We need a two-deck shuttle conveyor with a lift for industrial laundries. It runs on floor rails between a tunnel washer's press and the dryers, takes two pressed cakes of wet linen on belts, lifts them and runs them into a dryer. Our customers build complete laundry lines and fit this between their own machines, so it has to match their heights. Plan on 120 a year.

The press hands out its cakes one after the other, at 475 mm above the floor. A cake is 1,000 mm across, up to 350 mm high, and weighs 100 kg. The highest dryers take both at once, at 1,640 and 2,175 mm. We want 0.8 m/s along the rails, 0.25 m/s up and 0.24 m/s on the belts. On the first line the press and the dryer are 1,980 mm apart, there's 6.8 m of floor for track and stops, and the shuttle must line up within 15 mm. If a normal stop fails, it still has to stay on its track. The shuttle may be 3,400 mm high, 1,800 mm along the belts and 3,200 mm along the rails. With that track it should weigh no more than 1,300 kg. The site gives us 380 V three-phase at 16 A, and a fence with door contacts.

It's warm, damp and full of lint in there. Nothing that the linen rubs on may rust. It runs two shifts a day for ten years. We're a steel fabrication shop: no dies or moulds for this one, and we can't get a welded frame onto a machine tool.

**Design reasoning**

## What the press and dryer heights demand

The dryers want the belts 535 mm apart (2,175 − 1,640). The press wants each belt in turn at 475. I work with these loads:

- Lifted: about 450 kg of decks and carriages, an estimate, plus 200 kg of linen. That is 6.4 kN.
- Rolling: 1,300 kg, made up of 1,030 kg of shuttle, 200 kg of linen and 70 kg in hand.
- Emergency stop from 0.8 m/s at 0.8 m/s²: 1.04 kN, over 0.8² / (2 × 0.8) = 400 mm.

| Choice | Option | At the brief's limits | Result |
|---|---|---|---|
| Decks | Fixed 535 apart | Upper belt at 475 puts the lower one at −60, in a pit | no |
| | A lift for each | Second motor and shaft, four more chains | no |
| | Nested, parting as they rise | Belts at 340 and 475 when down | taken |
| Lift | Scissors | Base top at 182, deck rails at 225: 43 mm for the folded scissors | no |
| | One mast, 90 × 90 × 5 | 6.4 kN × 812 mm leans it 0.024 rad at 2 m; the deck's far edge drops about 35 mm | no |
| | Portal, chains on both sides | Load held at both ends | taken |
| Travel | Drive a bogie wheel | It carries 1.06 kN on average; the emergency stop needs a grip of 1.0 | no |
| | Separate wheel, sprung down | 2.4 kN on the rail; grip 0.43 | taken |

## One lift, two decks

The chains lift only the upper deck. Four M12 rods hang from its carriages through the lower ones. After 400 mm their polyurethane cushions pick up the lower deck. The belts are then 135 + 400 = 535 apart, with 415 clear over the lower belt for a 350 cake. The upper deck takes its cake at the bottom. At 535 of lift the lower belt also stands at 475. With a 350 cake on the lower deck, the lift must stay above 335.

## Keeping 650 kg level

Four 12A chains, one on each side of each mast, run on 17-tooth sprockets on one 40 mm shaft. Each bears 1.6 kN against 31 kN of strength. Half the load's torque, 165 N m, crosses the 1,624 between the masts. It twists the shaft by 0.013 rad, or 0.7 mm at the chain.

Both strands pull on an idler: 3.2 kN, and 8 kN at the drive's peak. One 6204 bearing has a static rating of 6.55 kN, so each idler gets two. Jacks raise the idlers up to 19 mm in slotted cheeks, which takes up two pitches of chain. The M16 anchors, two at each mast, level the deck from side to side in half turns of 1 mm.

Eight track rollers guide each carriage. A cake over the rear roller presses one with about 2.2 kN; they are rated at 8 kN. The left mast locates the decks along the rails. On the right one the rollers that face that way have 2 mm of float, so that the masts' spacing can't jam the lift.

| Axis | Needs | Drive gives |
|---|---|---|
| Travel | 1,300 kg × 0.36 m/s² = 470 N, plus rolling drag | 840 N rated, 1,300 N peak |
| Lift | 6.4 kN | 10.5 kN rated, 16 kN peak |
| Each belt | 1,050 N × 0.3 × 0.057 m = 18 N m | 60 N m |

The lift's brake holds 40 N m × 31 / 0.052 m = 24 kN at the chains.

## Rolling and stopping

Twelve steel wheels of 120 × 40 run in pairs on rockers that tilt 3° each way, so both wheels stay down on an uneven rail. The rear bogies run inside a channel 140 high, and the 250 mm drive wheel runs on top of it. Four side rollers guide the shuttle with 1.5 of play.

Nylon wheels would be 2.6 kg lighter apiece, or 31 kg for the twelve, but I expect their bearings to work loose as the nylon warms and swells: damp alone adds about 1%, or 0.47 on a 47 mm seat, and nylon bored tighter than that would creep. In steel an ordinary press fit, 0.02 tight, holds them. One 6204 alone, with a dynamic rating of 13.5 kN, carries a wheel's 1.06 kN for (13.5 / 1.06)³ = 2,066 million turns. Ten years of two shifts without a pause, 48,000 hours at 0.8 m/s, come to 367 million.

A 950 mm floor flag marks each station, and two sensors stand 940 apart. The first slows the shuttle over 890 mm, at 0.36 m/s²; with both on, it stops. A limit switch meets its cam 20 mm past each end station and drops the contactors, which leaves the brake at most 480 mm to work in. The stop itself takes 400, so the switch, contactors and brake have 0.1 s to act. That has to be checked against their data; if they are slower, the overrun must grow. Beyond that, two 600 J buffers meet the base: ½ × 1,300 × 0.8² = 416 J.

## Carrying wet linen

PVC belts 1,064 and 1,264 wide slide on 1.5 mm stainless beds between 2 mm stainless guards. The M4 screws and nuts in the guards are stainless too: the linen rubs on them, and would wear through zinc plating. A V-guide under each belt runs in a grooved ring in each roller and keeps it central. The lower guards stop short at the rear; on the left the upper belt's gearmotor comes down there.

## Pieces and processes

At 120 a year without dies, the shapes are flat plates, open folds, cut lengths and turned bar, apart from one coiled spring. Only the rocker sleeves need a precise bore after welding, and they are reamed in place.

| Pieces | Material | Process |
|---|---|---|
| Base tubes, stays, guard posts | S235 | sawn; drilled where bolted |
| Masts | S235, galvanised | sawn, drilled |
| Beam, deck side rails | S235 | laser-cut, folded |
| Carriage plates, rockers, lugs, pads | S235 | laser-cut, tapped where needed |
| Beds, guards, clips, brush brackets | stainless 304 | laser-cut, folded |
| Roller stubs, drive hub, wheels, axles, pivots | S355 | turned |
| Lift shaft | C45 ground bar | sawn, keyseated |
| Idler bushes | 11SMnPb30 | turned |
| Side rollers | PA6 | turned |
| Cabinet, door, their frames | DC01 | laser-cut; box and door folded |
| Lids, sprocket trays, mounting plate | DX51D | laser-cut; lids and trays folded |
| Switch rail, cable mast | aluminium 6063-T6 | sawn; the cable mast drilled |

Bought: gearmotors of 0.75, 3 and twice 0.37 kW, chains, sprockets, bearings, track rollers, belts, buffers, turnbuckles and all the electrics.

## Cables across moving decks

Power and signals plug into the beam and come down a stay to the cabinet. Deck cables climb a hollow upright, cross the beam and reach the upper carriage in a drag chain. A second, arched chain goes on to the lower carriage and follows the parting. The door contacts, stop buttons and final limits drop both main contactors, and with them the brakes, without the controller.

## Building and service

1. Weld and coat the base, fit the bogies and travel drive, lower in the lift shaft with its gearmotor, and bolt on the masts.
2. Lower the carriages over the masts, lower deck first. The upper deck slides onto ledges and is clamped by four M12 bolts.
3. Set the beam down 10 mm to the right and slide it home. Fit idlers and chains, level the decks and plumb the masts with the stays.
4. Fit the uprights with their switches, the drag chains, the cabinet and the cables; test the stops; close the lids.
5. On site, run the shuttle onto its rails from one end, then weld on the end stops.

The lift gearmotor is drawn off through a gap in the base's end, which a bolted bar closes.

## Against the brief

| Target | Verdict |
|---|---|
| Press at 475 | met by both belts |
| Dryers at 1,640 and 2,175 | met at 1,700 of lift; the buffers are at 1,750 |
| Cake 1,000 × 350, 100 kg | met: narrower belt 1,064, 415 clear |
| 0.8, 0.25 and 0.24 m/s | met: 0.82, 0.25 and 0.24 |
| 6.8 m of floor | met: 6,160 over the stops' feet |
| Line up within 15 mm | to be tested; the sensors' window is ±5 |
| 3,400 × 1,800 × 3,200 | met: 3,040 high, 1,615 along the belts, about 2,840 along the rails |
| 1,300 kg with track | met: 1,171 kg |
| 380 V, 16 A | met: 4.49 kW of motors, about 11 A |
| Stays on its track | missed at the track buffers: at full speed they would bend the mast feet; to be tested: the brake needs a grip of 0.43 on a damp rail; if the wheel slips, its spring must press harder; the switch, contactors and brake must act within 0.1 s, or the overrun must grow |
| No rust on the linen | met: beds, guards and the guards' M4 screws and nuts are stainless |
| Fence with door contacts | met: two channels to the safety relay |
| Warm, damp air with lint | to be tested: the motors are IP55, but the lift chains run bare and lint will clog the cabinet's filter; how often to oil the one and clean the other must be settled before release |
| Two shifts for ten years | met at the bogie wheels: at most 367 million turns, against 2,066 million for a bearing; not shown for the other wearing parts, such as the lift chains, guide rollers, belts, drive tyre and gearmotors, whose lives have to be worked out from the lifts and runs in a shift |
| 120 a year, no dies, no machining of frames | met for dies and frames: all is cut, folded or turned, bar the spring, and the sleeves are reamed in place; 120 a year is open until the shop's hours per shuttle are added up |

The track buffers are a last resort. At 8 kN each they slow the shuttle at 12 m/s², and with loaded decks raised that would bend the mast feet. Hydraulic buffers with a 200 mm stroke must replace them: spread evenly, that is 0.8² / (2 × 0.2) = 1.6 m/s². The mast feet have to be checked at the new buffers' peak force, and the longer stops and any added overrun must fit into the 640 mm of floor that is left. The rear rail must also start further left: at the end of a 200 mm stroke the drive wheel's axle would stand 62 mm past it.

The model that follows still has the old buffers. Please don't release it for building until they are changed and the mast feet are checked.

design.py (build123d, millimetres) builds the pieces and their assembly, and ends with product, the parts list, where each made piece names the folder of its shop programs. Its other words: bodies: what moves as one, the first standing still; joins: how the copies of a body hold; joints: a tree, each at 0 in the pose drawn; stops: copies that meet at the end of a range; loops: pins that close a linkage; couples: gears, screws, belts and cables; followers: pushed along until they touch; springs: their two ends; cables: drawn only; order: each copy with the way it comes from, and how far; show: about six seconds of the product at work; stands: false if it is held, hung or bolted down; mounted: what a wall, door or bench holds; carries: the load of its use; yearly: how many are made in a year; spec: the ratings, loads, sizes and flows of such a product; drives: what moves each axis; tools: tool points with their payload. Part 1 of 5:

FILE: design.py
"""Two-deck laundry shuttle: a rail-borne portal with a chain lift and two nested belt conveyors.

X runs along the rails, Y along the belts (noses toward -Y), Z up. The cabinet and the travel drive are at -X.
"""
import math
from collections import defaultdict
from contextlib import contextmanager

from build123d import *


# ---- Rails: one section of the site's track, welded to plates in the site's floor; further sections butt on
RAIL_FROM, RAIL_L, RAIL_T = -2050, 6000, 5
REAR_RAIL_H, REAR_RAIL_W = 140, 60                         # a channel: the bogies run inside it, the drive wheel on top
FRONT_RAIL_W, TRACK_PLAY = 70, 1.5                         # an equal angle; the play between a side roller and its web
STATIONS, OVERRUN = (0, 1980), 500                         # press and first dryer, and room to brake past each; a site's track passes 3 to 6 dryers
TRAVEL = (STATIONS[0] - OVERRUN, STATIONS[1] + OVERRUN)
FLAG_L, FLAG_W, FLAG_H, FLAG_T = 950, 60, 30, 4            # a floor flag marks each stop
FLAG_X, FLAG_SENSOR_APART, FLAG_SENSOR_SCREW = -280, FLAG_L - 10, 28
END_STOP_W, END_STOP_H, END_STOP_T, END_STOP_IN = 120, 165, 15, 150    # two stops at each end of the track, each this far inside its rail
STOP_FOOT, STOP_FOOT_AHEAD, STOP_RIB, STOP_RIB_Y = (260, 220, 10), 50, 150, 45
TRACK_BUFFER_D, TRACK_BUFFER_L = 80, 120                   # two take the 420 J of a full-speed overrun in about 75 mm, at 8 kN each
LIMIT_X, LIMIT_Z, LIMIT_PAST, LIMIT_CAM_T, LIMIT_RAMP = 1150, 70, 20, 20, 45    # a final limit switch meets its cam just past each end station

# ---- Base
BASE_HALF, BASE_FRONT, BASE_REAR, BASE_TOP = 1260, -540, 620, 182
BASE_H, LONG_W, CROSS_W, BASE_WALL, BASE_R, CAP_T = 100, 80, 60, 4, 8, 4
BASE_Z = BASE_TOP - BASE_H / 2
LONG_Y = (BASE_FRONT + LONG_W / 2, BASE_REAR - LONG_W / 2)
STRINGER_Y, TIE_X, OBSTACLE_X, OBSTACLE_SCREW = 180, (-1000, 1000), 1080, 8
STRINGER_CLIP_X, LONG_CLIP_X, CABLE_CLIP_Z, CABLE_CLIP_DROP = (-960, -340, 340, 960), (-840, -440, -60), 108, 20
CORNER_L, CORNER_T, CORNER_BOLT_X, CORNER_BOLT_Y = 298, 10, (975, 1055), 22
CORNER_TOP = BASE_TOP + CORNER_T
PAD_L, PAD_T, FOLDED_T = 420, 12, 4
END_BAR, END_BAR_Y = (560, 84), 215                        # a bolted bar closes the gap through which the lift gearmotor is drawn off

# ---- Bogies
BOGIE_X = (-1087, 0, 1087)
WHEEL_D, WHEEL_W, WHEEL_PITCH, WHEEL_GAP = 120, 40, 127, 13
WHEEL_Z = RAIL_T + WHEEL_D / 2
ROCKER_T, ROCKER_GAP, ROCKER_HALF, ROCKER_LOW, ROCKER_HIGH, ROCKER_APEX = 12, 3, 182, 36, 116, 178
PIN_D, BUSH_D, BUSH_L, SHOULDER_D, ROCK = 20, 24, 15, 26, 3
SLEEVE_D, SLEEVE_L = 33.7, LONG_W + 4
BEARING_D, BEARING_W, BEARING_RING = 47, 14, 28.6          # 6204
GROOVE_D, GROOVE_W, CLIP_T = 19, 1.3, 1.2                  # DIN 471, 20 x 1.2
SWEEP_T, SWEEP_W, SWEEP_TAB, SWEEP_LUG_W, SWEEP_LUG_T = 3, 54, 42, 42, 6    # a brush bracket is bolted between two lugs on the rocker
SWEEP_H, SWEEP_Z = ROCKER_HIGH - ROCKER_LOW - 2 * SWEEP_LUG_T, (ROCKER_HIGH + ROCKER_LOW) / 2
ROLLER_PIN_D, ROLLER_PIN_L = 16, SWEEP_H - 2 * SWEEP_T
SIDE_ROLLER_D, SIDE_ROLLER_L, SIDE_ROLLER_X, SIDE_ROLLER_OUT = 44, ROLLER_PIN_L - 1, 154, 40    # they stand 6 proud of the axles' ends
BRUSH_W, WIDE_BRUSH_W, BRUSH_SCREW_Z, BRUSH_SCREW_Y, WIDE_SCREW_Y = 54, 76, 56, 17, 24
HOLDER_H, HOLDER_T, HOLDER_ABOVE, BRISTLE_SPREAD = 30, 6, 6, 18
TRACK_OUT = ROCKER_GAP + ROCKER_T + SIDE_ROLLER_OUT + SIDE_ROLLER_D / 2 + TRACK_PLAY + RAIL_T
FRONT_RAIL_Y, REAR_RAIL_Y = BASE_FRONT - TRACK_OUT, BASE_REAR + TRACK_OUT    # the webs' outer faces

# ---- Travel drive
DRIVE_X, DRIVE_D, DRIVE_W, DRIVE_Y, HUB_D = -1412, 250, 50, 648, 220
DRIVE_Z = REAR_RAIL_H + DRIVE_D / 2
ARM_Y, ARM_T, ARM_PIVOT_X, ARM_PIVOT_Z, ARM_LUG_Y = 608, 15, -900, 232, (549, 597)
FLANGE_BOLT, SPIGOT_D = 35, 60
SPRING_SEAT_T, SPRING_CAP_T, SPRING_FOOT_T, SPRING_OUT = 10, 8, 12, 28
SPRING_Y = ARM_Y + ARM_T + SPRING_OUT
SPRING_X, SPRING_SEAT_Z, SPRING_D, SPRING_WIRE, SPRING_L, SPRING_FREE = -1225, 214, 48, 9, 100, 119
HOOD_HALF, HOOD_TOP, HOOD_FLAT, HOOD_SIDE, HOOD_LOW, HOOD_W, HOOD_T = 138, 133, 57, 64, -93, 90, 4
HOOD_BOLTS = [(112, -25), (112, 25)]

# ---- Masts and top beam
MAST_X, MAST_W, MAST_WALL = 812, 90, 5
MAST_SCREW_X, MAST_SCREW_TOPS, MAST_SCREW_PITCH = -25, (2810, 1515), 310
FOOT_L, FOOT_W, FOOT_T, FOOT_BOLT_X, FOOT_BOLT_Y = 420, 420, 15, (-85, 0, 85), 168
FOOT_Z = BASE_TOP + PAD_T
FOOT_TOP = FOOT_Z + FOOT_T
HEIGHT, BEAM_Z, BEAM_HALF, BEAM_W, BEAM_T, BEAM_END_T = 3040, 2890, 1205, 287, 5, 4
HEAD_L, HEAD_W, HEAD_T, HEAD_BOLTS = 284, 290, 15, (118, 105)
SOCKET_W, SOCKET_WALL, SOCKET_L, BOSS_W, BOSS_T = 100, 4, 32, 24, 8
SOCKET_PLAY = SOCKET_W - 2 * SOCKET_WALL - MAST_W          # two set screws take it up
LID_T, LID_LIP, LID_SCREW_Z, LID_SCREWS = 1.5, 16, 10, (25, 600, 1175)
BEAM_WALL = HEIGHT - 2 * LID_T - BEAM_Z

# ---- Lift: ISO 606 12A chain on 17 teeth
PITCH, TEETH, CHAIN_ROLLER, CHAIN_INNER, CHAIN_PLATE, CHAIN_H, CHAIN_PIN, CHAIN_W = 19.05, 17, 11.9, 12.6, 2.4, 17, 5.9, 27    # the width is over the riveted pins
LOOP, CHAIN_ENDS = 312, (38, 44)                           # pitches once round; the pins of the front strand at which the chain's two ends meet its anchor
LINKS = LOOP - CHAIN_ENDS[1] + CHAIN_ENDS[0]
PITCH_R = PITCH / 2 / math.sin(math.pi / TEETH)
CHAIN_X, CHAIN_SLOT, CHAIN_WAY = 72, (36, 136), (CHAIN_W + 9, CHAIN_H + 13)
SHAFT_D, SHAFT_FROM, SHAFT_TO = 40, -985, 1190
PILLOW_X, PILLOW_H, PILLOW_BOLTS = 135, 49.2, 137          # UCP208
SHAFT_Z = FOOT_Z - PILLOW_H
IDLER_Z = SHAFT_Z + (LOOP - TEETH) / 2 * PITCH
CHEEK_T, CHEEK_GAP, CHEEK_W, CHEEK_ARCH = 8, 40, 90, (30, 24)
IDLER_BORE, IDLER_RISE = 16.3, (-1, 19)                    # each idler is raised in its slots to take up two pitches of chain
IDLER_HUB_D, IDLER_HUB_W, IDLER_WEB_BORE = 70, 32, 41      # each idler runs on two 6204 bearings, with a web between their outer rings
IDLER_SPIGOT_D, IDLER_SPIGOT_L = PIN_D - 0.03, BEARING_W + 1    # a bush slides into each 6204; its collar bears on the inner ring alone
JACK_W, JACK_T, JACK_DROP, JACK_BAR, JACK_WAY, JACK_BOLT = 40, 12, 42, 10, 10, 40
GEARBOX_X, TORQUE_BOLT_X, TORQUE_LUG_T = 1120, 45, 22
RUBBER_D, RUBBER_T, RUBBER_SLEEVE_D = 34, 10, 16           # the gearbox's lug lies between rubber buffers
KEY_12, KEY_8, KEY_PLAY = (12, 8, 5), (8, 7, 4), 0.3       # DIN 6885: width, height, depth in the shaft
SPROCKET_KEY_L, SPROCKET_KEY_IN, GEARBOX_KEY_L, BELT_KEY_L, WHEEL_KEY_L = 32, 12, 100, 63, 40
TRAY_L, TRAY_W, TRAY_DEEP, TRAY_LIP, TRAY_T, TRAY_SCREW = 200, 148, 120, 26, 1.5, (70, 90)    # sprocket guards
SLOT_COVER, SLOT_COVER_SCREW = (60, 76), (100, 20)
LIFT, TOP_LEVEL, PARTING = 1750, 1700, 400                 # to the buffers; to the highest working stop; until the lower deck follows

# ---- Stays
STAY_X, STAY_TOP_Y, STAY_FOOT_Y, STAY_W, STAY_L, PLUG_T = 1133, 118, (-506, 575), 25, 2050, 12
LUG_W, LUG_H, LUG_T, BALL_W = 44, 38, 8, 16
STAY_START, BUCKLE_L, BUCKLE_END = 48, 240, 172            # from the top pin to the plug; from the foot pin to the turnbuckle

# ---- Carriages
CAR_W, CAR_D, CAR_H, SIDE_T, END_T, COVER_T = 200, 296, 324, 10, 15, 2
BUFFER_D, BUFFER_H, BUFFER_AT = 40, 35, (62, 116)
LOWER_CAR_Z = FOOT_TOP + BUFFER_H
UPPER_CAR_Z = LOWER_CAR_Z + CAR_H + BUFFER_H
STOP_POST_D, STOP_POST_L = 35, BEAM_Z - HEAD_T - LIFT - UPPER_CAR_Z - CAR_H - BUFFER_H
EDGE_BOLT_Y, COVER_SCREW_X, CAR_TIE_Y, CAR_TIE_Z, CAR_TIE_D = (-126, 0, 126), 75, 100, 233, 16
GUIDE_D, GUIDE_W, GUIDE_DROP, GUIDE_LUG, GUIDE_THROW, GUIDE_SHANK = 40, 20, 26, (36, 44, 10), 1, 26
GUIDE_R, GUIDE_FLOAT = (MAST_W + GUIDE_D) / 2, 2           # the left mast locates the decks along X; on the right one the rollers stand clear
MAST_WAY, MAST_WAY_R = MAST_W + 10, 16                     # the end plates clear the mast while a carriage leans through its float
HANGER_AT, HANGER_L, CUSHION_D, CUSHION_L, CUSHION_WAY = (24, 123), 830, 24, 30, 36
ANCHOR_W, ANCHOR_T, ANCHOR_NECK, ANCHOR_STUD = 28, 20, 22, 102
HANG_BOLT_Y, HANG_BOLT_Z, HANG_SLEEVE_D, HANG_SLEEVE_BORE, CAM_BOLT_Y, CAM_BOLT_Z = 72, 182, 22, 13, 120, (63, 103)
SPACER_L, SPACER_DROP, LEDGE = 260, 8, (25, 20)            # each of the upper deck's spacers rests on a ledge

# ---- Decks
DECK_FRONT, DECK_REAR, NOSE_Y, TAIL_Y = -795, 820, -735, 755
DECK_Z, DECK_HALF = {"Lower": 280, "Upper": 415}, {"Lower": 646, "Upper": 546}    # roller axes; inner faces of the side rails
SIDE_RAIL_H, SIDE_RAIL_W, SIDE_RAIL_T = 110, 46, 4
ROLLER_D, ROLLER_WALL, ROLLER_SHORT, BELT_T, BELT_SHORT = 114, 3, 6, 3, 14
V_GUIDE, V_PLAY, RING_HALF, RING_SPIGOT, RING_BORE = (10, 5.6, 6), 1, 20, 10, 86    # a K10 guide under each belt runs in a grooved ring amid each roller
STUB_IN, BEARING_PAD_T, TAKE_UP_LUG_T = 3, 12, 12
STUB_D, STUB_L, JOURNAL_D, JOURNAL_L, DRIVEN_L, DISC_T, DISC_AT = 30, 110, 25, 55, 177, 6, (3, 97)
BED_T, BED_HALF, BED_DROP, BED_BOLT_Y, BED_TUBE_Y, BED_TUBE = 1.5, 670, 75, (-500, -250, 250, 500), (-600, 0, 600), (40, 60)
BED_SLOT, PACKER_W, PACKERS = 16, 20, 3                    # the guide runs between the bed's halves; each lies on three lengthwise packers, one along the slot
TAKE_UP_OUT, TAKE_UP_LUG_Y, TAKE_UP_BOLT, BAR_W, BAR_L = 26, -600, 150, 12, 135
TAKE_UP_TAIL, TAKE_UP_WALL, TAKE_UP_WINDOW, TAKE_UP_HOLE, TAKE_UP_GROOVES = 62, 10, (16, 32), 19, 76    # UCT205
BAR_H = (SIDE_RAIL_H - TAKE_UP_GROOVES) / 2 - SIDE_RAIL_T - 0.2
FLANGE_UNIT_BOLTS, GRUB_AT = 99, 15.3                      # UCFL205
CROSSING, CROSSING_D, CONDUIT = (450, 29), 20, (16, 1.5)   # where a cable passes under the bed in its conduit
DECK_PAD, DECK_BOLT_Z, DECK_PAD_Y, TORQUE_PAD_Y = (50, 110, 20), 35, {"Lower": 178, "Upper": 108}, 640
BRACKET_W, BRACKET_T = 276, 10
WORM_W, WORM_BOLT, WORM_ARM_T, ARM_BUSH = 92, 30, 12, (32, 18, 16)    # the bush: rubber, sleeve, length
ARM_WASHER = (37, 13, 3)                                   # ISO 7093, M12: wider than the torque arm's hole, it keeps the belt drive on its stub
GUARD_H, GUARD_T, GUARD_W, GUARD_LIP, GUARD_NOSE, GUARD_RAKE = 301, 2, 44, 20, -783, 81
GUARD_END, GUARD_BOLT_Y, GUARD_BOLT_OUT = {"Lower": 610, "Upper": DECK_REAR}, (-540, -250, 250, 540), 28
CELL_Y = {"Lower": (-708, 260), "Upper": (-708, 470)}      # no 1000 mm cake fits unseen between the lower deck's beams
CELL_Z, CELL_WINDOW, CELL_SCREW, CELL_SPARE = 34, (46, 28), (10, 26), 38
CELL_BRACKET, CELL_SHELF, CELL_SLOT = (44, 44, 56), 12, 16    # wide, high, out from the guard; its shelf above the window's middle; the slots' play
CELL, CELL_OUT, CELL_FIX = (30, 12, 40), 14, 26            # wide, high, long; its lenses and its screws, out from the guard
WINDOW_Y, WINDOW_Z, WINDOW_W, WINDOW_H, WINDOW_RIM, PANE_T, WINDOW_T = -494, 137, 160, 180, 22, 4, 3
POST_Y, POST_W, POST_L, POST_LOW, CLIP_L, CLIP_H, CLIP_Z, CLIP_SCREW = 335, 30, 395, 65, 60, 42.5, (0, 296), 20

# ---- Cabinet
CAB_BACK, CAB_Y, CAB_W, CAB_H, CAB_D, CAB_T, DOOR_D, DOOR_GAP, FRAME_W, FRAME_T = -1240, -202, 680, 736, 175, 1.5, 16, 3.5, 30, 3
CAB_Z = CORNER_TOP + CAB_H / 2
DOOR_X = CAB_BACK - CAB_D - 2 * FRAME_T - DOOR_GAP - DOOR_D
GUSSET_Y, GUSSET_L, GUSSET_H, GUSSET_W, GUSSET_BOLT_X, GUSSET_BOLT_Y = (-515, -45), 165, 77, 45, (-1300, -1385), 28
STOP_AT, LOCK_AT, SIGN_AT, SIGN = (0, 317), (-276, -10), (20, 9), (270, 372)      # on the door: toward the rear, up
SIGN_T, DOOR_EARTH, WALL_EARTH, DOOR_SWING = 1, (250, 100), (310, 120), 95
HINGE = Vector(CAB_BACK - CAB_D + 4, CAB_Y + CAB_W / 2 + 7, CAB_Z)
DOOR_STAY_Z, DOOR_STAY_Y, DOOR_STAY_W, DOOR_STAY_T, STAY_POST_D, STAY_PIN_D, STAY_TAB_T = 240, (45, -110), 20, 3, 16, 8, 5    # a slotted link stops the door
VENT_V, VENT_OUT, VENT_CUT, VENT_SCREW = {1: -271, -1: 70}, 92, 92, 53
PANEL_W, PANEL_H, PANEL_V, PANEL_T, PANEL_OFF, PANEL_SCREW = 600, 620, 25, 2, 16, (280, 290)
DIN_V, DIN_L, INVERTER_U, INVERTER_V, INVERTER_SCREW = (250, -190), 540, (-170, -40), 35, 105
RESISTOR_U, GLAND_U, GLAND_V, INLET_V, SIGNAL_V, MOTOR_GLAND_V, HINGE_V = (110, 200), range(-225, 96, 40), -325, 230, 185, -180, 250

# ---- Uprights, switches, drag chain
UPRIGHT_W, UPRIGHT_FROM, UPRIGHT_TO, UPRIGHT_AT = 40, 215, 2880, {-1: (-1080, -10), 1: (985, -100)}
ANGLE_W, ANGLE_T, ANGLE_FOOT, ANGLE_LEG, ANGLE_BOLT, ANGLE_SCREW = 60, 4, 75, 90, (58, 18), 55
CLAMP_W, CLAMP_DROP = {-1: 116, 1: 76}, {-1: 93, 1: 70}    # each upright's top is clamped to a plate that hangs from the beam
CLAMP_T, CLAMP_EDGE, CLAMP_PITCH, STRAP_H = 5, 8, 30, 48
SLOT_PITCH, CABLE_HOLE, BOX_SCREW, NUT_STRIP_T = 40, 30, 35, 5
SWITCH_Z, LEVER_L, LEVER_ROLLER, LEVER_OUT, STATION_Z = (735, 1267, 1888, 2085, 2440), 56, 16, 44, 1562
SWITCH_SCREW_Z = 52                                        # from the lever's shaft to the middle between the screws
CAM_Z, CAM_H, CAM_Y, CAM_X = 650, 72, -200, 1040
FINAL_Z = 647                                              # the lower final limit, behind the far guard
INLET_X, INLET_Z = (-1000, -940), BEAM_Z + 90              # the site's festoon plugs into the beam's rear wall
DUCT_FROM, DUCT_L, DUCT_PITCH = 760, 2050, 14
DRAG_W, DRAG_H, DRAG_PITCH, DRAG_LINKS, DRAG_X, DRAG_TOP_Y, DRAG_LEAN = 50, 34, 45, 44, -1060, 105, 5.7
DRAG_BOLT, DRAG_SCREW, DRAG_ARM_W = (37, 30), (12, 7), 50
DRAG_END_Y, DRAG_ARM_X = 480, -946                         # the long chain turns behind the cabinet, in its own plane, up to an arm on the upper carriage
ARCH_X, ARCH_Y, ARCH_Z, ARCH_R, ARCH_LINKS = -1000, 222, 985, 72, (7, 10)    # a second chain arches from the upper carriage to the lower one
ARCH_LEG, ARCH_TONGUE_W = ARCH_LINKS[0] * DRAG_PITCH, DRAG_W + 10

CLEAR = {4: 4.5, 5: 5.5, 6: 6.6, 8: 9, 10: 11, 12: 13.5, 14: 15.5, 16: 17.5}
CLINCH = {4: (5.4, 7.9, 2), 6: (8.7, 11, 4)}    # self-clinching nuts: hole, body, height
COARSE = {4: 0.7, 5: 0.8, 6: 1, 8: 1.25, 10: 1.5, 12: 1.75, 14: 2, 16: 2}
X, Y, Z = Vector(1, 0, 0), Vector(0, 1, 0), Vector(0, 0, 1)
CUT = Mode.SUBTRACT
BOTH, HAND = (-1, 1), {-1: "Left", 1: "Right"}


# ---------------------------------------------------------------- features that the pieces share

def four(x, y, about=(0, 0)):
    """The corners of a rectangular pattern."""
    return [(about[0] + i * x, about[1] + j * y) for i in BOTH for j in BOTH]


def block(x0, x1, y0, y1, z0, z1, mode=Mode.ADD):
    with Locations(((x0 + x1) / 2, (y0 + y1) / 2, (z0 + z1) / 2)):
        Box(abs(x1 - x0), abs(y1 - y0), abs(z1 - z0), mode=mode)


def rod(d, start, way, length, mode=Mode.ADD):
    add(Solid.make_cylinder(d / 2, length, Plane(origin=start, z_dir=way)), mode=mode)


def holes(d, points, way=Z, start=-1, length=40):
    """Holes along way; a point gives the two other coordinates, in the order x, y, z."""
    k = [abs(v) for v in way].index(1)
    add([Solid.make_cylinder(d / 2, length, Plane(origin=(*p[:k], start, *p[k:]), z_dir=way)) for p in points], mode=CUT)


def prism(points, plane, length, radius=0, mode=Mode.ADD):
    """A polygon, with rounded corners, pushed along its plane's normal."""
    with BuildSketch(plane) as outline:
        with BuildLine():
            Polyline(*points, close=True)
        make_face()
        if radius:
            fillet(outline.vertices(), radius)
    extrude(outline.sketch, amount=length, dir=plane.z_dir, mode=mode)


def slab(w, h, r, z0, z1, at=(0, 0), mode=Mode.ADD, plane=Plane.XY):
    """A rectangle with rounded corners, from z0 to z1."""
    with BuildSketch(plane.offset(z0)) as outline:
        with Locations(at):
            RectangleRounded(w, h, r) if r else Rectangle(w, h)
    extrude(outline.sketch, amount=z1 - z0, mode=mode)


def slot(d, a, b, t, plane=Plane.XY):
    """A slot through t, between the centres a and b."""
    with BuildSketch(plane) as outline:
        SlotCenterPoint((Vector(*a) + Vector(*b)) / 2, b, d)
    extrude(outline.sketch, amount=t, mode=CUT)


def turned(profile, mode=Mode.ADD):
    """A profile of (radius, z), revolved about Z."""
    with BuildSketch(Plane.XZ) as section:
        with BuildLine():
            Polyline(*profile, close=True)
        make_face()
    revolve(section.sketch, Axis.Z, mode=mode)


def ring(outer, inner, z0, z1):
    turned([(inner / 2, z0), (outer / 2, z0), (outer / 2, z1), (inner / 2, z1)])


def hexagon(flats, z0, z1, mode=Mode.ADD):
    with BuildSketch(Plane.XY.offset(z0)) as outline:
        RegularPolygon(flats / 2, 6, major_radius=False)
    extrude(outline.sketch, amount=z1 - z0, mode=mode)


def flange(a, b, t, r, *legs):
    """Folds a sheet that lies on z = 0 to t, left of its edge from a to b. Each leg: (angle, straight length), up if positive."""
    a, b = Vector(*a), Vector(*b)
    along = (b - a).normalized()
    heading, low, high, edges = along.cross(Z), a, a + Z * t, [Edge.make_line(a, a + Z * t)]
    for angle, length in legs:
        up = (high - low).normalized()
        axis = Axis(high + up * r if angle > 0 else low - up * r, -along)
        swing = lambda p, share: axis.position + (p - axis.position).rotate(Axis((0, 0, 0), axis.direction), angle * share)
        edges += [Edge.make_three_point_arc(p, swing(p, 0.5), swing(p, 1)) for p in (low, high)]
        low, high, heading = swing(low, 1), swing(high, 1), heading.rotate(Axis((0, 0, 0), axis.direction), angle)
        edges += [Edge.make_line(p, p + heading * length) for p in (low, high)]
        low, high = low + heading * length, high + heading * length
    add(Solid.extrude(Face(Wire.combine(edges + [Edge.make_line(low, high)])[0]), b - a))


def channel(x0, x1, w, depth, t, r):
    """A folded U along X: w wide and depth deep outside, open toward +Z."""
    y = w / 2 - r - t
    block(x0, x1, -y, y, 0, t)
    flange((x0, -y), (x1, -y), t, r, (90, depth - r - t))
    flange((x1, y), (x0, y), t, r, (90, depth - r - t))


def tray(w, h, depth, t):
    """A sheet with all four edges folded up; its corners are welded afterwards."""
    x, y = w / 2 - 2 * t, h / 2 - 2 * t
    block(-x, x, -y, y, 0, t)
    corners = [(-x, -y), (x, -y), (x, y), (-x, y)]
    for a, b in zip(corners, corners[1:] + corners[:1]):
        flange(a, b, t, t, (90, depth - 2 * t))


def tube(section, length):
    """A length of box section (w, h, wall, corner radius) along Z, about its middle."""
    w, h, wall, r = section
    slab(w, h, r, -length / 2, length / 2)
    slab(w - 2 * wall, h - 2 * wall, max(0, r - wall), -length / 2, length / 2, mode=CUT)


def keyway(key, d, z, length):
    """A DIN 6885 seat on the +X side of a shaft along Z."""
    with BuildSketch(Plane.YZ.offset(d / 2 - key[2])) as seat:
        with Locations((0, z)):
            SlotOverall(length, key[0], rotation=90)
    extrude(seat.sketch, amount=key[1], mode=CUT)


def keyed_bore(key, d, z0, z1):
    rod(d, (0, 0, z0), Z, z1 - z0, CUT)
    block(0, d / 2 + key[1] - key[2] + KEY_PLAY, -key[0] / 2, key[0] / 2, z0, z1, CUT)


def grooved_end(r, z):
    """A shaft's profile from the circlip's groove at z to its chamfered end."""
    return [(r, z), (GROOVE_D / 2, z), (GROOVE_D / 2, z + GROOVE_W), (r, z + GROOVE_W), (r, z + 3.3), (r - 0.7, z + 4), (0, z + 4)]


def pivot_profile(plate_t, span):
    """A pin whose spigot is welded into a plate below z = 0; its circlip sits just past span."""
    r, collar = PIN_D / 2, SHOULDER_D / 2 + 1
    return [(0, -plate_t), (r - 1, -plate_t), (r, 1 - plate_t), (r, 0), (collar, 0), (collar, 2.8), (r - 0.03, 2.8), *grooved_end(r - 0.03, span + 0.4)]


# ---------------------------------------------------------------- rails

def make_rear_rail():
    with BuildPart() as part:
        slab(REAR_RAIL_H, REAR_RAIL_W, 0, 0, RAIL_L, at=(0, REAR_RAIL_W / 2))
        slab(REAR_RAIL_H - 2 * RAIL_T, REAR_RAIL_W, 0, 0, RAIL_L, at=(0, REAR_RAIL_W / 2 + RAIL_T), mode=CUT)
    return part.part


def make_front_rail():
    with BuildPart() as part:
        block(0, FRONT_RAIL_W, 0, RAIL_T, 0, RAIL_L)
        block(0, RAIL_T, 0, FRONT_RAIL_W, 0, RAIL_L)
    return part.part


def make_station_flag():
    """A channel that stands on its flanges, held by two button-head screws in floor anchors"""
    with BuildPart() as part:
        slab(FLAG_W, FLAG_H, 0, -FLAG_L / 2, FLAG_L / 2, at=(0, FLAG_H / 2))
        slab(FLAG_W - 2 * FLAG_T, FLAG_H, 0, -FLAG_L / 2, FLAG_L / 2, at=(0, FLAG_H / 2 + FLAG_T), mode=CUT)
        holes(CLEAR[8], [(0, k * (FLAG_L / 2 - 100)) for k in BOTH], Y, -1, FLAG_T + 2)
    return part.part


def make_end_stop():
    """The plate that carries a track buffer. Y is the height above the floor."""
    with BuildPart() as part:
        slab(END_STOP_W, END_STOP_H, 2, 0, END_STOP_T, at=(0, STOP_FOOT[2] + END_STOP_H / 2))
        holes(12, [(0, BASE_Z)])
    return part.part


def make_stop_foot():
    """It is welded to the edge of its rail, and held down by four M16 floor anchors"""
    with BuildPart() as part:
        slab(*STOP_FOOT[:2], 5, 0, STOP_FOOT[2])
        holes(CLEAR[16], four(STOP_FOOT[0] / 2 - 25, STOP_FOOT[1] / 2 - 25))
    return part.part


def make_stop_rib():
    with BuildPart() as part:
        prism([(0, 0), (STOP_RIB, 0), (STOP_RIB, 15), (15, STOP_RIB), (0, STOP_RIB)], Plane.XY, STOP_FOOT[2])
    return part.part


END_STOP_Y = (FRONT_RAIL_Y + FRONT_RAIL_W + END_STOP_IN, REAR_RAIL_Y - REAR_RAIL_W - END_STOP_IN)
TRACK_L = TRAVEL[1] - TRAVEL[0] + 2 * (BASE_HALF + TRACK_BUFFER_L + STOP_FOOT[0] - STOP_FOOT_AHEAD)    # over the stops' feet
LIMIT_CAM_Y = BASE_FRONT + LONG_W + LEVER_OUT + 2.5    # under the middle of a limit switch's roller
LIMIT_CAM_L = OVERRUN + BASE_HALF + TRACK_BUFFER_L - STOP_FOOT_AHEAD - LIMIT_X - LIMIT_PAST


def make_limit_cam():
    """It stands on the floor ahead of a stop's foot, and keeps the limit switch pressed through the whole overrun"""
    with BuildPart() as part:
        prism([(0, 0), (LIMIT_CAM_L, 0), (LIMIT_CAM_L, 4), (LIMIT_CAM_L - LIMIT_RAMP, FLAG_H), (0, FLAG_H)], Plane.XY, LIMIT_CAM_T)
    return part.part


# ---------------------------------------------------------------- base

LONG_SECTION, CROSS_SECTION = (LONG_W, BASE_H, BASE_WALL, BASE_R), (CROSS_W, BASE_H, BASE_WALL, BASE_R)
FLAG_SENSOR_X = [FLAG_X + k * FLAG_SENSOR_APART / 2 for k in BOTH]
NUT_PLATE_BOLTS = ((CORNER_BOLT_X[1] - CORNER_BOLT_X[0]) / 2, CORNER_BOLT_Y)
END_BAR_BOLTS = [p for s in BOTH for p in four(*NUT_PLATE_BOLTS, about=(s * END_BAR_Y, 0))]
TIE_L = (-STRINGER_Y - CROSS_W / 2 - BASE_FRONT - LONG_W, BASE_REAR - LONG_W - STRINGER_Y - CROSS_W / 2)


def make_long_tube():
    """Y is up, and -X faces the base's middle."""
    with BuildPart() as part:
        tube(LONG_SECTION, 2 * (BASE_HALF - CAP_T))
        holes(SLEEVE_D + 0.3, [(0, x) for x in BOGIE_X], X, -LONG_W / 2, LONG_W)
        holes(CLEAR[8], [p for x in CORNER_BOLT_X for p in four(CORNER_BOLT_Y, x)], Y, BASE_H / 2 - BASE_WALL, BASE_WALL)
        holes(4, [(k * FLAG_SENSOR_SCREW, x) for x in FLAG_SENSOR_X for k in BOTH], Y, -BASE_H / 2, BASE_WALL)
        holes(4, [(CABLE_CLIP_Z - BASE_Z, x) for x in LONG_CLIP_X], X, -LONG_W / 2, BASE_WALL)
        holes(5, four(SLOT_PITCH / 2, LIMIT_X, about=(LIMIT_Z + SWITCH_SCREW_Z - BASE_Z, 0)), X, -LONG_W / 2, BASE_WALL)
    return part.part


def make_pivot_sleeve():
    """It is reamed for the two bushes once it is welded in"""
    with BuildPart() as part:
        ring(SLEEVE_D, BUSH_D, 0, SLEEVE_L)
    return part.part


def make_nut_plate():
    """It lies inside a tube, behind a corner plate or the end bar"""
    with BuildPart() as part:
        slab(CORNER_BOLT_X[1] - CORNER_BOLT_X[0] + 30, 2 * CORNER_BOLT_Y + 20, 3, 0, CORNER_T)
        holes(8, four(*NUT_PLATE_BOLTS))
    return part.part


def cross_tube(length):
    with BuildPart() as part:
        tube(CROSS_SECTION, length)
        holes(CLEAR[6], [(0, 0)], Y, -BASE_H / 2, BASE_WALL)    # vent
    return part.part


def make_end_tube():
    """The left one; the home sensor hangs under it."""
    with BuildPart() as part:
        add(cross_tube(BASE_REAR - BASE_FRONT - 2 * LONG_W))
        holes(4, [(0, sum(LONG_Y) / 2 - LIMIT_CAM_Y + k * FLAG_SENSOR_SCREW) for k in BOTH], Y, -BASE_H / 2, BASE_WALL)
    return part.part


def short_end_tube(s):
    """At the right end, from a long tube to a stringer's inner face. Z points to the front, from the base's middle line."""
    inner, length = STRINGER_Y - CROSS_W / 2, TIE_L[s > 0] + CROSS_W
    with BuildPart() as part:
        with Locations((0, 0, -s * (inner + length / 2))):
            add(cross_tube(length))
        holes(CLEAR[8], [(z, -y) for y, z in END_BAR_BOLTS if y * s > 0], X, CROSS_W / 2 - BASE_WALL, BASE_WALL)
    return part.part


def make_front_end_tube():
    return short_end_tube(-1)


def make_rear_end_tube():
    return short_end_tube(1)


def make_end_bar():
    with BuildPart() as part:
        slab(*END_BAR, 5, 0, CORNER_T)
        holes(CLEAR[8], END_BAR_BOLTS)
    return part.part


def make_stringer():
    with BuildPart() as part:
        tube(CROSS_SECTION, 2 * (BASE_HALF - CROSS_W))
        holes(CLEAR[6], [(0, 0)], Y, -BASE_H / 2, BASE_WALL)
        holes(4, four(OBSTACLE_SCREW, OBSTACLE_X), Y, -BASE_H / 2, BASE_WALL)
        holes(4, [(CABLE_CLIP_Z - BASE_Z, x) for x in STRINGER_CLIP_X], X, -CROSS_W / 2, BASE_WALL)
    return part.part


def make_front_tie():
    return cross_tube(TIE_L[0])


def make_rear_tie():
    return cross_tube(TIE_L[1])


def make_tube_cap():
    with BuildPart() as part:
        slab(LONG_W, BASE_H, BASE_R, 0, CAP_T)
    return part.part


def make_corner_plate():
    """Its origin lies at the base's end; X points toward the middle."""
    with BuildPart() as part:
        slab(CORNER_L, LONG_W, 3, 0, CORNER_T, at=(CORNER_L / 2, 0))
        holes(CLEAR[8], [(BASE_HALF - x, k * CORNER_BOLT_Y) for x in CORNER_BOLT_X for k in BOTH])
    return part.part


def make_mast_pad():
    with BuildPart() as part:
        slab(PAD_L, CROSS_W - 10, 3, 0, PAD_T)
        holes(10, [(x, FOOT_BOLT_Y - STRINGER_Y) for x in FOOT_BOLT_X])
    return part.part


def make_torque_pad():
    with BuildPart() as part:
        slab(140, CROSS_W - 10, 3, 0, PAD_T)
        holes(10, [(k * TORQUE_BOLT_X, 0) for k in BOTH])
    return part.part


def make_cabinet_bracket():
    """The triangular web lies in XY, with X away from the base and Y down; the flange carries the cabinet."""
    t = FOLDED_T
    with BuildPart() as part:
        prism([(0, 2 * t), (GUSSET_L, 2 * t), (GUSSET_L, 2 * t + 16), (20, GUSSET_H), (0, GUSSET_H)], Plane.XY, t)
        flange((0, 2 * t), (GUSSET_L, 2 * t), t, t, (-90, GUSSET_W - 2 * t))
        holes(CLEAR[8], [(-BASE_HALF - x, t - GUSSET_BOLT_Y) for x in GUSSET_BOLT_X], Y, 0, t)
    return part.part


# ---------------------------------------------------------------- bogies

AXLE_SEAT = ROCKER_T + WHEEL_GAP
WHEEL_SEAT = BEARING_D / 2 - 0.01    # the turning outer rings are 0.02 tight; the standing inner rings slip on
PIVOT_PROFILE = pivot_profile(ROCKER_T, ROCKER_GAP + SLEEVE_L)
AXLE_PROFILE = [(0, 0), (PIN_D / 2 - 1, 0), (PIN_D / 2, 1), (PIN_D / 2, ROCKER_T), (SHOULDER_D / 2, ROCKER_T), (SHOULDER_D / 2, AXLE_SEAT + 1),
                (PIN_D / 2 - 0.01, AXLE_SEAT + 1), *grooved_end(PIN_D / 2 - 0.01, AXLE_SEAT + WHEEL_W - 1 + 0.1)]
WHEEL_PROFILE = [(BEARING_D / 2 + 0.5, 0), (WHEEL_D / 2 - 3, 0), (WHEEL_D / 2, 3), (WHEEL_D / 2, WHEEL_W - 3), (WHEEL_D / 2 - 3, WHEEL_W), (BEARING_D / 2 + 0.5, WHEEL_W),
                 (WHEEL_SEAT, WHEEL_W - 0.5), (WHEEL_SEAT, WHEEL_W - BEARING_W - 1), (20, WHEEL_W - BEARING_W - 1),
                 (20, BEARING_W + 1), (WHEEL_SEAT, BEARING_W + 1), (WHEEL_SEAT, 0.5)]
SIDE_ROLLER_BORE = ROLLER_PIN_D + 0.3
SIDE_ROLLER_PROFILE = [(SIDE_ROLLER_BORE / 2, 0), (SIDE_ROLLER_D / 2 - 1, 0), (SIDE_ROLLER_D / 2, 1), (SIDE_ROLLER_D / 2, SIDE_ROLLER_L - 1), (SIDE_ROLLER_D / 2 - 1, SIDE_ROLLER_L),
                       (SIDE_ROLLER_BORE / 2, SIDE_ROLLER_L)]


def make_rocker_pivot():
    with BuildPart() as part:
        turned(PIVOT_PROFILE)
    return part.part


def make_rocker():
    """Y is the height above the floor."""
    half = [(ROCKER_HALF, ROCKER_LOW), (ROCKER_HALF, ROCKER_HIGH), (100, ROCKER_HIGH)]
    with BuildPart() as part:
        prism([*half, (0, ROCKER_APEX), *[(-x, y) for x, y in reversed(half)]], Plane.XY, ROCKER_T, 6)
        holes(PIN_D + 0.2, [(0, BASE_Z)] + [(k * WHEEL_PITCH / 2, WHEEL_Z) for k in BOTH])
    return part.part


def make_wheel_axle():
    with BuildPart() as part:
        turned(AXLE_PROFILE)
    return part.part


def make_wheel():
    with BuildPart() as part:
        turned(WHEEL_PROFILE)
    return part.part


def make_bracket_lug():
    """It stands out from the rocker's face, which is y = 0."""
    with BuildPart() as part:
        with BuildSketch() as outline:
            Rectangle(SWEEP_LUG_W, SWEEP_W, align=(Align.CENTER, Align.MIN))
            fillet(outline.vertices().group_by(Axis.Y)[-1], 4)
        extrude(amount=SWEEP_LUG_T)
        holes(CLEAR[8], [(0, SIDE_ROLLER_OUT)])
    return part.part


def make_brush_bracket():
    """A U whose tabs are bolted to the lugs, with its edge against the rocker. It has the brush's holes for both ways up."""
    with BuildPart() as part:
        channel(-SWEEP_W / 2, SWEEP_W / 2, SWEEP_H, SWEEP_TAB, SWEEP_T, SWEEP_T)
        holes(4, four(BRUSH_SCREW_Y, SWEEP_Z - BRUSH_SCREW_Z), Z, -1, SWEEP_T + 1)
        holes(CLEAR[8], [(SIDE_ROLLER_OUT - SWEEP_W / 2, ROCKER_HALF - SIDE_ROLLER_X)], Y, -SWEEP_H / 2, SWEEP_H)
    return part.part


def make_roller_pin():
    """It stands between a bracket's tabs, and takes their two bolts"""
    with BuildPart() as part:
        rod(ROLLER_PIN_D, (0, 0, 0), Z, ROLLER_PIN_L)
        for start, way in ((0, Z), (ROLLER_PIN_L, -Z)):
            holes(8, [(0, 0)], way, start, 16)
    return part.part


def make_side_roller():
    with BuildPart() as part:
        turned(SIDE_ROLLER_PROFILE)
    return part.part


# ---------------------------------------------------------------- travel drive

ARM_REACH, ARM_DROP = ARM_PIVOT_X - DRIVE_X, ARM_PIVOT_Z - DRIVE_Z
ARM_PIN_SPAN = ARM_Y - ARM_LUG_Y[0]
ARM_PIN_PROFILE = pivot_profile(ARM_T, ARM_PIN_SPAN)
HUB_PROFILE = [(JOURNAL_D / 2, 0), (HUB_D / 2 - 1, 0), (HUB_D / 2 - 0.05, 1), (HUB_D / 2 - 0.05, DRIVE_W - 1), (HUB_D / 2 - 1, DRIVE_W), (JOURNAL_D / 2, DRIVE_W)]
HOOD_OUTLINE = [(HOOD_HALF, HOOD_LOW), (HOOD_HALF, HOOD_SIDE), (HOOD_FLAT, HOOD_TOP), (-HOOD_FLAT, HOOD_TOP), (-HOOD_HALF, HOOD_SIDE), (-HOOD_HALF, HOOD_LOW)]


def make_drive_arm():
    with BuildPart() as part:
        prism([(-52, -55), (ARM_REACH + 28, -55), (ARM_REACH + 28, ARM_DROP + 26), (130, 55), (-52, 55)], Plane.XY, ARM_T, 10)
        holes(SPIGOT_D + 0.4, [(0, 0)])
        holes(CLEAR[8], four(FLANGE_BOLT, FLANGE_BOLT))
        holes(CLEAR[6], HOOD_BOLTS)
        holes(PIN_D + 0.2, [(ARM_REACH, ARM_DROP)])
    return part.part


def make_arm_pin():
    with BuildPart() as part:
        turned(ARM_PIN_PROFILE)
    return part.part


def lug(width, height, t, d):
    """A round-topped lug that stands on y = 0, with its hole at height."""
    with BuildPart() as part:
        block(-width / 2, width / 2, 0, height, 0, t)
        rod(width, (0, height, 0), Z, t)
        holes(d, [(0, height)])
    return part.part


def make_arm_lug():
    return lug(60, ARM_PIVOT_Z - BASE_TOP, LUG_T, PIN_D + 0.2)


def make_spring_seat():
    with BuildPart() as part:
        slab(60, 2 * SPRING_OUT, 3, 0, SPRING_SEAT_T)
        holes(18, [(0, 0)])
    return part.part


def make_spring_foot():
    """It lies across the corner plate and holds the spring's stud, whose axis is the origin"""
    back = LONG_Y[1] - 35 - SPRING_Y
    with BuildPart() as part:
        slab(60, 20 - back, 3, 0, SPRING_FOOT_T, at=(0, (20 + back) / 2))
        holes(12, [(0, 0)])
    return part.part


def make_drive_spring():
    with BuildPart() as part:
        ring(SPRING_D, SPRING_D - 2 * SPRING_WIRE, 0, SPRING_L)
    return part.part


def make_spring_cap():
    with BuildPart() as part:
        ring(SPRING_D + 2, CLEAR[12], 0, SPRING_CAP_T)
    return part.part


def make_drive_hub():
    with BuildPart() as part:
        turned(HUB_PROFILE)
        keyed_bore(KEY_8, JOURNAL_D, 0, DRIVE_W)
    return part.part


def make_hood_front():
    with BuildPart() as part:
        prism([*HOOD_OUTLINE, (-88, HOOD_LOW), (-88, 35), (-48, 80), (48, 80), (88, 35), (88, HOOD_LOW)], Plane.XY, HOOD_T, 2)
        holes(CLINCH[6][0], HOOD_BOLTS)
    return part.part


def make_hood_back():
    skirt = -DRIVE_D / 2 - 8
    with BuildPart() as part:
        prism([(HOOD_HALF, skirt), *HOOD_OUTLINE[1:-1], (-HOOD_HALF, skirt)], Plane.XY, HOOD_T, 2)
    return part.part

def make_hood_band():
    """Its crown lies on z = 0 and its sides fold toward +Z."""
    slope = math.degrees(math.atan2(HOOD_TOP - HOOD_SIDE, HOOD_HALF - HOOD_FLAT))
    first, second = [2 * HOOD_T * math.tan(math.radians(a / 2)) for a in (slope, 90 - slope)]
    legs = (slope, math.hypot(HOOD_TOP - HOOD_SIDE, HOOD_HALF - HOOD_FLAT) - first - second), (90 - slope, HOOD_SIDE - HOOD_LOW - second)
    x, y = HOOD_FLAT - first, HOOD_W / 2 - HOOD_T
    with BuildPart() as part:
        block(-x, x, -y, y, 0, HOOD_T)
        flange((x, -y), (x, y), HOOD_T, HOOD_T, *legs)
        flange((-x, y), (-x, -y), HOOD_T, HOOD_T, *legs)
        holes(4, [(k * WIDE_SCREW_Y, HOOD_TOP + DRIVE_D / 2 - BRUSH_SCREW_Z + RAIL_T) for k in BOTH], X, -HOOD_HALF - 1, 2 * HOOD_HALF + 2)
    return part.part


# ---------------------------------------------------------------- masts, beam and lift

MAST_SECTION, SOCKET_SECTION = (MAST_W, MAST_W, MAST_WALL, 10), (SOCKET_W, SOCKET_W, SOCKET_WALL, 9)
MAST_L = BEAM_Z - HEAD_T - FOOT_TOP
SHAFT_KEYS = [(m * MAST_X + k * (CHAIN_X - SPROCKET_KEY_IN), SPROCKET_KEY_L) for m in BOTH for k in BOTH] + [(GEARBOX_X, GEARBOX_KEY_L)]
HANGERS = [(HANGER_AT[0], -HANGER_AT[1]), (-HANGER_AT[0], HANGER_AT[1])]
UPRIGHT_FACE, CLAMP_FACE = {-1: X, 1: -Y}, {-1: -X, 1: -Y}    # the sides on which an upright's foot angle and its clamp plate stand
DUCT_HOLE, BEAM_BOX = (UPRIGHT_AT[1][0], -30), (1090, -30)
LEAD_HOLE = (-STAY_X, STAY_TOP_Y - 50)
BEAM_HOLES = [UPRIGHT_AT[-1], (DRAG_X, DRAG_TOP_Y), DUCT_HOLE, LEAD_HOLE]
MAST_SCREW_Z = [top - k * MAST_SCREW_PITCH for top in MAST_SCREW_TOPS for k in range(5)]


def angle_bolts(end):
    """Where the two bolts of an upright's angle lie, in plan."""
    face = UPRIGHT_FACE[end]
    return [Vector(*UPRIGHT_AT[end]) + face * (UPRIGHT_W / 2 + ANGLE_BOLT[0]) + face.cross(Z) * k * ANGLE_BOLT[1] for k in BOTH]


def chain_slots(centre, t):
    for k in BOTH:
        slab(*CHAIN_SLOT, 6, 0, t, at=(centre + k * CHAIN_X, 0), mode=CUT)


def make_mast():
    with BuildPart() as part:
        tube(MAST_SECTION, MAST_L)
        holes(4, [(MAST_SCREW_X, z - FOOT_TOP - MAST_L / 2) for z in MAST_SCREW_Z], Y, -MAST_W / 2, MAST_WALL)
    return part.part


def make_mast_foot():
    with BuildPart() as part:
        slab(FOOT_L, FOOT_W, 6, 0, FOOT_T)
        chain_slots(0, FOOT_T)
        holes(30, [(0, 0)])    # drains the zinc bath
        holes(CUSHION_WAY, HANGERS)
        holes(5, four(*TRAY_SCREW) + four(*SLOT_COVER_SCREW))
        holes(CLEAR[10], [(x, k * FOOT_BOLT_Y) for x in FOOT_BOLT_X for k in BOTH])
        holes(14, four(PILLOW_X, PILLOW_BOLTS / 2))
        holes(8, four(*BUFFER_AT) + [(p.X - end * MAST_X, p.Y) for end in BOTH for p in angle_bolts(end)])
    return part.part


def make_sprocket_tray():
    """A top hat under a mast's two sprockets"""
    t, x, y = TRAY_T, TRAY_L / 2, TRAY_W / 2 - 2 * TRAY_T
    with BuildPart() as part:
        block(-x, x, -y, y, 0, t)
        for k in BOTH:
            flange((k * x, k * y), (-k * x, k * y), t, t, (90, TRAY_DEEP - 4 * t), (-90, TRAY_LIP - t))
        holes(CLEAR[5], four(*TRAY_SCREW), start=TRAY_DEEP - t, length=t)
    return part.part


def make_slot_cover():
    """It closes a chain's slot in the mast foot between the two strands"""
    with BuildPart() as part:
        slab(*SLOT_COVER, 3, 0, TRAY_T, at=(CHAIN_X + 8, 0))
        holes(CLEAR[5], [(SLOT_COVER_SCREW[0], k * SLOT_COVER_SCREW[1]) for k in BOTH])
    return part.part


def make_mast_head():
    with BuildPart() as part:
        slab(HEAD_L, HEAD_W, 4, 0, HEAD_T)
        for at in four(CHAIN_X, PITCH_R):
            slab(*CHAIN_WAY, 5, 0, HEAD_T, at=at, mode=CUT)
        holes(12, four(*HEAD_BOLTS))
    return part.part


def make_mast_socket():
    with BuildPart() as part:
        tube(SOCKET_SECTION, SOCKET_L)
        for way in (X, Y):
            holes(CLEAR[8], [(0, 0)], way, SOCKET_W / 2 - SOCKET_WALL, SOCKET_WALL)
    return part.part


def make_socket_boss():
    with BuildPart() as part:
        slab(2 * BOSS_W, BOSS_W, 2, 0, BOSS_T)
        holes(8, [(0, 0)])
    return part.part


def make_stop_post():
    """It carries the buffer that ends the lift's stroke"""
    with BuildPart() as part:
        rod(STOP_POST_D, (0, 0, 0), Z, STOP_POST_L)
        holes(8, [(0, 0)], Z, 0, 18)
    return part.part


def make_top_beam():
    half = BEAM_HALF - BEAM_END_T
    with BuildPart() as part:
        channel(-half, half, BEAM_W, BEAM_WALL, BEAM_T, 6)
        for end in BOTH:
            chain_slots(end * MAST_X, BEAM_T)
            holes(CLEAR[12], four(*HEAD_BOLTS, about=(end * MAST_X, 0)), length=BEAM_T + 1)
        holes(CABLE_HOLE, BEAM_HOLES, length=BEAM_T + 1)
        holes(20.4, [(x, INLET_Z - BEAM_Z) for x in INLET_X], Y, BEAM_W / 2 - BEAM_T, BEAM_T)
        holes(CLEAR[5], [(BEAM_BOX[0], BEAM_BOX[1] + k * BOX_SCREW) for k in BOTH], length=BEAM_T + 1)
        holes(CLEAR[8], [(DRAG_X + k * DRAG_BOLT[0], DRAG_TOP_Y - DRAG_BOLT[1]) for k in BOTH], length=BEAM_T + 1)
        holes(5, [(k * x, HEIGHT - BEAM_Z - LID_SCREW_Z) for x in LID_SCREWS for k in BOTH], Y, -BEAM_W / 2, BEAM_W)
    return part.part


def make_beam_end():
    with BuildPart() as part:
        with BuildSketch() as outline:
            Rectangle(BEAM_W, BEAM_WALL, align=(Align.CENTER, Align.MIN))
            fillet(outline.vertices().group_by(Axis.Y)[0], 11)
        extrude(amount=BEAM_END_T)
    return part.part


def make_beam_lid():
    """It lies on its back: Z points down."""
    with BuildPart() as part:
        channel(-BEAM_HALF / 2 + 0.5, BEAM_HALF / 2 - 0.5, BEAM_W + 2 * LID_T + 0.1, LID_LIP, LID_T, LID_T)
        holes(CLEAR[5], [(x - BEAM_HALF / 2, LID_SCREW_Z) for x in LID_SCREWS], Y, -BEAM_W, 2 * BEAM_W)
    return part.part


def make_idler_cheek():
    """The arch in its foot leaves room for a spanner on the jack's bolt"""
    high, (low, rise) = IDLER_Z - BEAM_Z - BEAM_T, IDLER_RISE
    top, (arch_w, arch_h) = high + rise + 24, CHEEK_ARCH
    with BuildPart() as part:
        prism([(-CHEEK_W / 2, 0), (CHEEK_W / 2, 0), (22, top), (-22, top)], Plane.XY, CHEEK_T, 2)
        slab(arch_w, 2 * arch_h, 6, 0, CHEEK_T, mode=CUT)
        slot(IDLER_BORE, (0, high + low), (0, high + rise), CHEEK_T)
    return part.part


def make_idler_jack():
    """It hangs on an idler's axle, about the origin. The bolt in its foot stands on the beam's floor and raises the idler"""
    with BuildPart() as part:
        slab(JACK_W, JACK_DROP + JACK_W / 2, 6, 0, JACK_T, at=(0, (JACK_W / 2 - JACK_DROP) / 2))
        holes(IDLER_BORE, [(0, 0)])
        block(-JACK_WAY / 2, JACK_WAY / 2, JACK_BAR - JACK_DROP, 0, 0, JACK_T, CUT)
        holes(6, [(0, JACK_T / 2)], Y, -JACK_DROP, JACK_BAR)
    return part.part


def idler_bush_profile():
    bore, collar, spigot, edge = IDLER_BORE / 2, SHOULDER_D / 2, IDLER_SPIGOT_D / 2, 0.4
    shoulder = (CHEEK_GAP - IDLER_HUB_W) / 2
    tip = shoulder + IDLER_SPIGOT_L
    return [(bore, edge), (bore + edge, 0), (collar - edge, 0), (collar, edge), (collar, shoulder), (spigot, shoulder),
            (spigot, tip - edge), (spigot - edge, tip), (bore + edge, tip), (bore, tip - edge)]


def make_idler_bush():
    """Its collar lies against a cheek, on z = 0. Two carry an idler's bearings on the M16 axle, which clamps their inner rings"""
    with BuildPart() as part:
        turned(idler_bush_profile())
    return part.part


def make_lift_shaft():
    with BuildPart() as part:
        rod(SHAFT_D, (0, 0, SHAFT_FROM), Z, SHAFT_TO - SHAFT_FROM)
        for z, length in SHAFT_KEYS:
            keyway(KEY_12, SHAFT_D, z, length)
    return part.part


# ---------------------------------------------------------------- stays

STAY_SECTION = (STAY_W, STAY_W, 2, 4)


def make_stay_lug():
    return lug(LUG_W, LUG_H, LUG_T, 12.3)


def make_stay_tube():
    with BuildPart() as part:
        tube(STAY_SECTION, STAY_L)
    return part.part


def make_stay_plug():
    with BuildPart() as part:
        slab(STAY_W, STAY_W, 4, 0, PLUG_T)
        holes(12, [(0, 0)])
    return part.part


# ---------------------------------------------------------------- carriages

CAR_IN = CAR_W / 2 - SIDE_T
EDGE_BOLTS = [(y, z) for y in EDGE_BOLT_Y for z in (END_T / 2, CAR_H - END_T / 2)]
CAR_TIES = [(k * CAR_TIE_Y, CAR_TIE_Z) for k in BOTH]
ANCHORS = [(k * CHAIN_X, -PITCH_R) for k in BOTH]


def make_carriage_side():
    with BuildPart() as part:
        slab(CAR_D, CAR_H, 2, 0, SIDE_T, at=(0, CAR_H / 2))
        holes(CLEAR[8], EDGE_BOLTS + CAR_TIES)
        holes(12, [(k * HANG_BOLT_Y, HANG_BOLT_Z) for k in BOTH])
        holes(8, [(k * CAM_BOLT_Y, z) for k in BOTH for z in CAM_BOLT_Z])
    return part.part


def make_eared_side():
    """The inner side of a lower carriage, whose ears take the lower deck."""
    level, ear = DECK_Z["Lower"] - LOWER_CAR_Z, DECK_PAD_Y["Lower"] + DECK_PAD[0] / 2
    half = [(ear, level - SIDE_RAIL_H / 2), (ear, level + SIDE_RAIL_H / 2), (CAR_D / 2, level + SIDE_RAIL_H / 2 + 12), (CAR_D / 2, CAR_H)]
    with BuildPart() as part:
        prism([*half, *[(-x, y) for x, y in reversed(half)]], Plane.XY, SIDE_T, 3)
        holes(CLEAR[8], EDGE_BOLTS + CAR_TIES)
        holes(CLEAR[12], four(DECK_PAD_Y["Lower"], DECK_BOLT_Z, about=(0, level)))
    return part.part
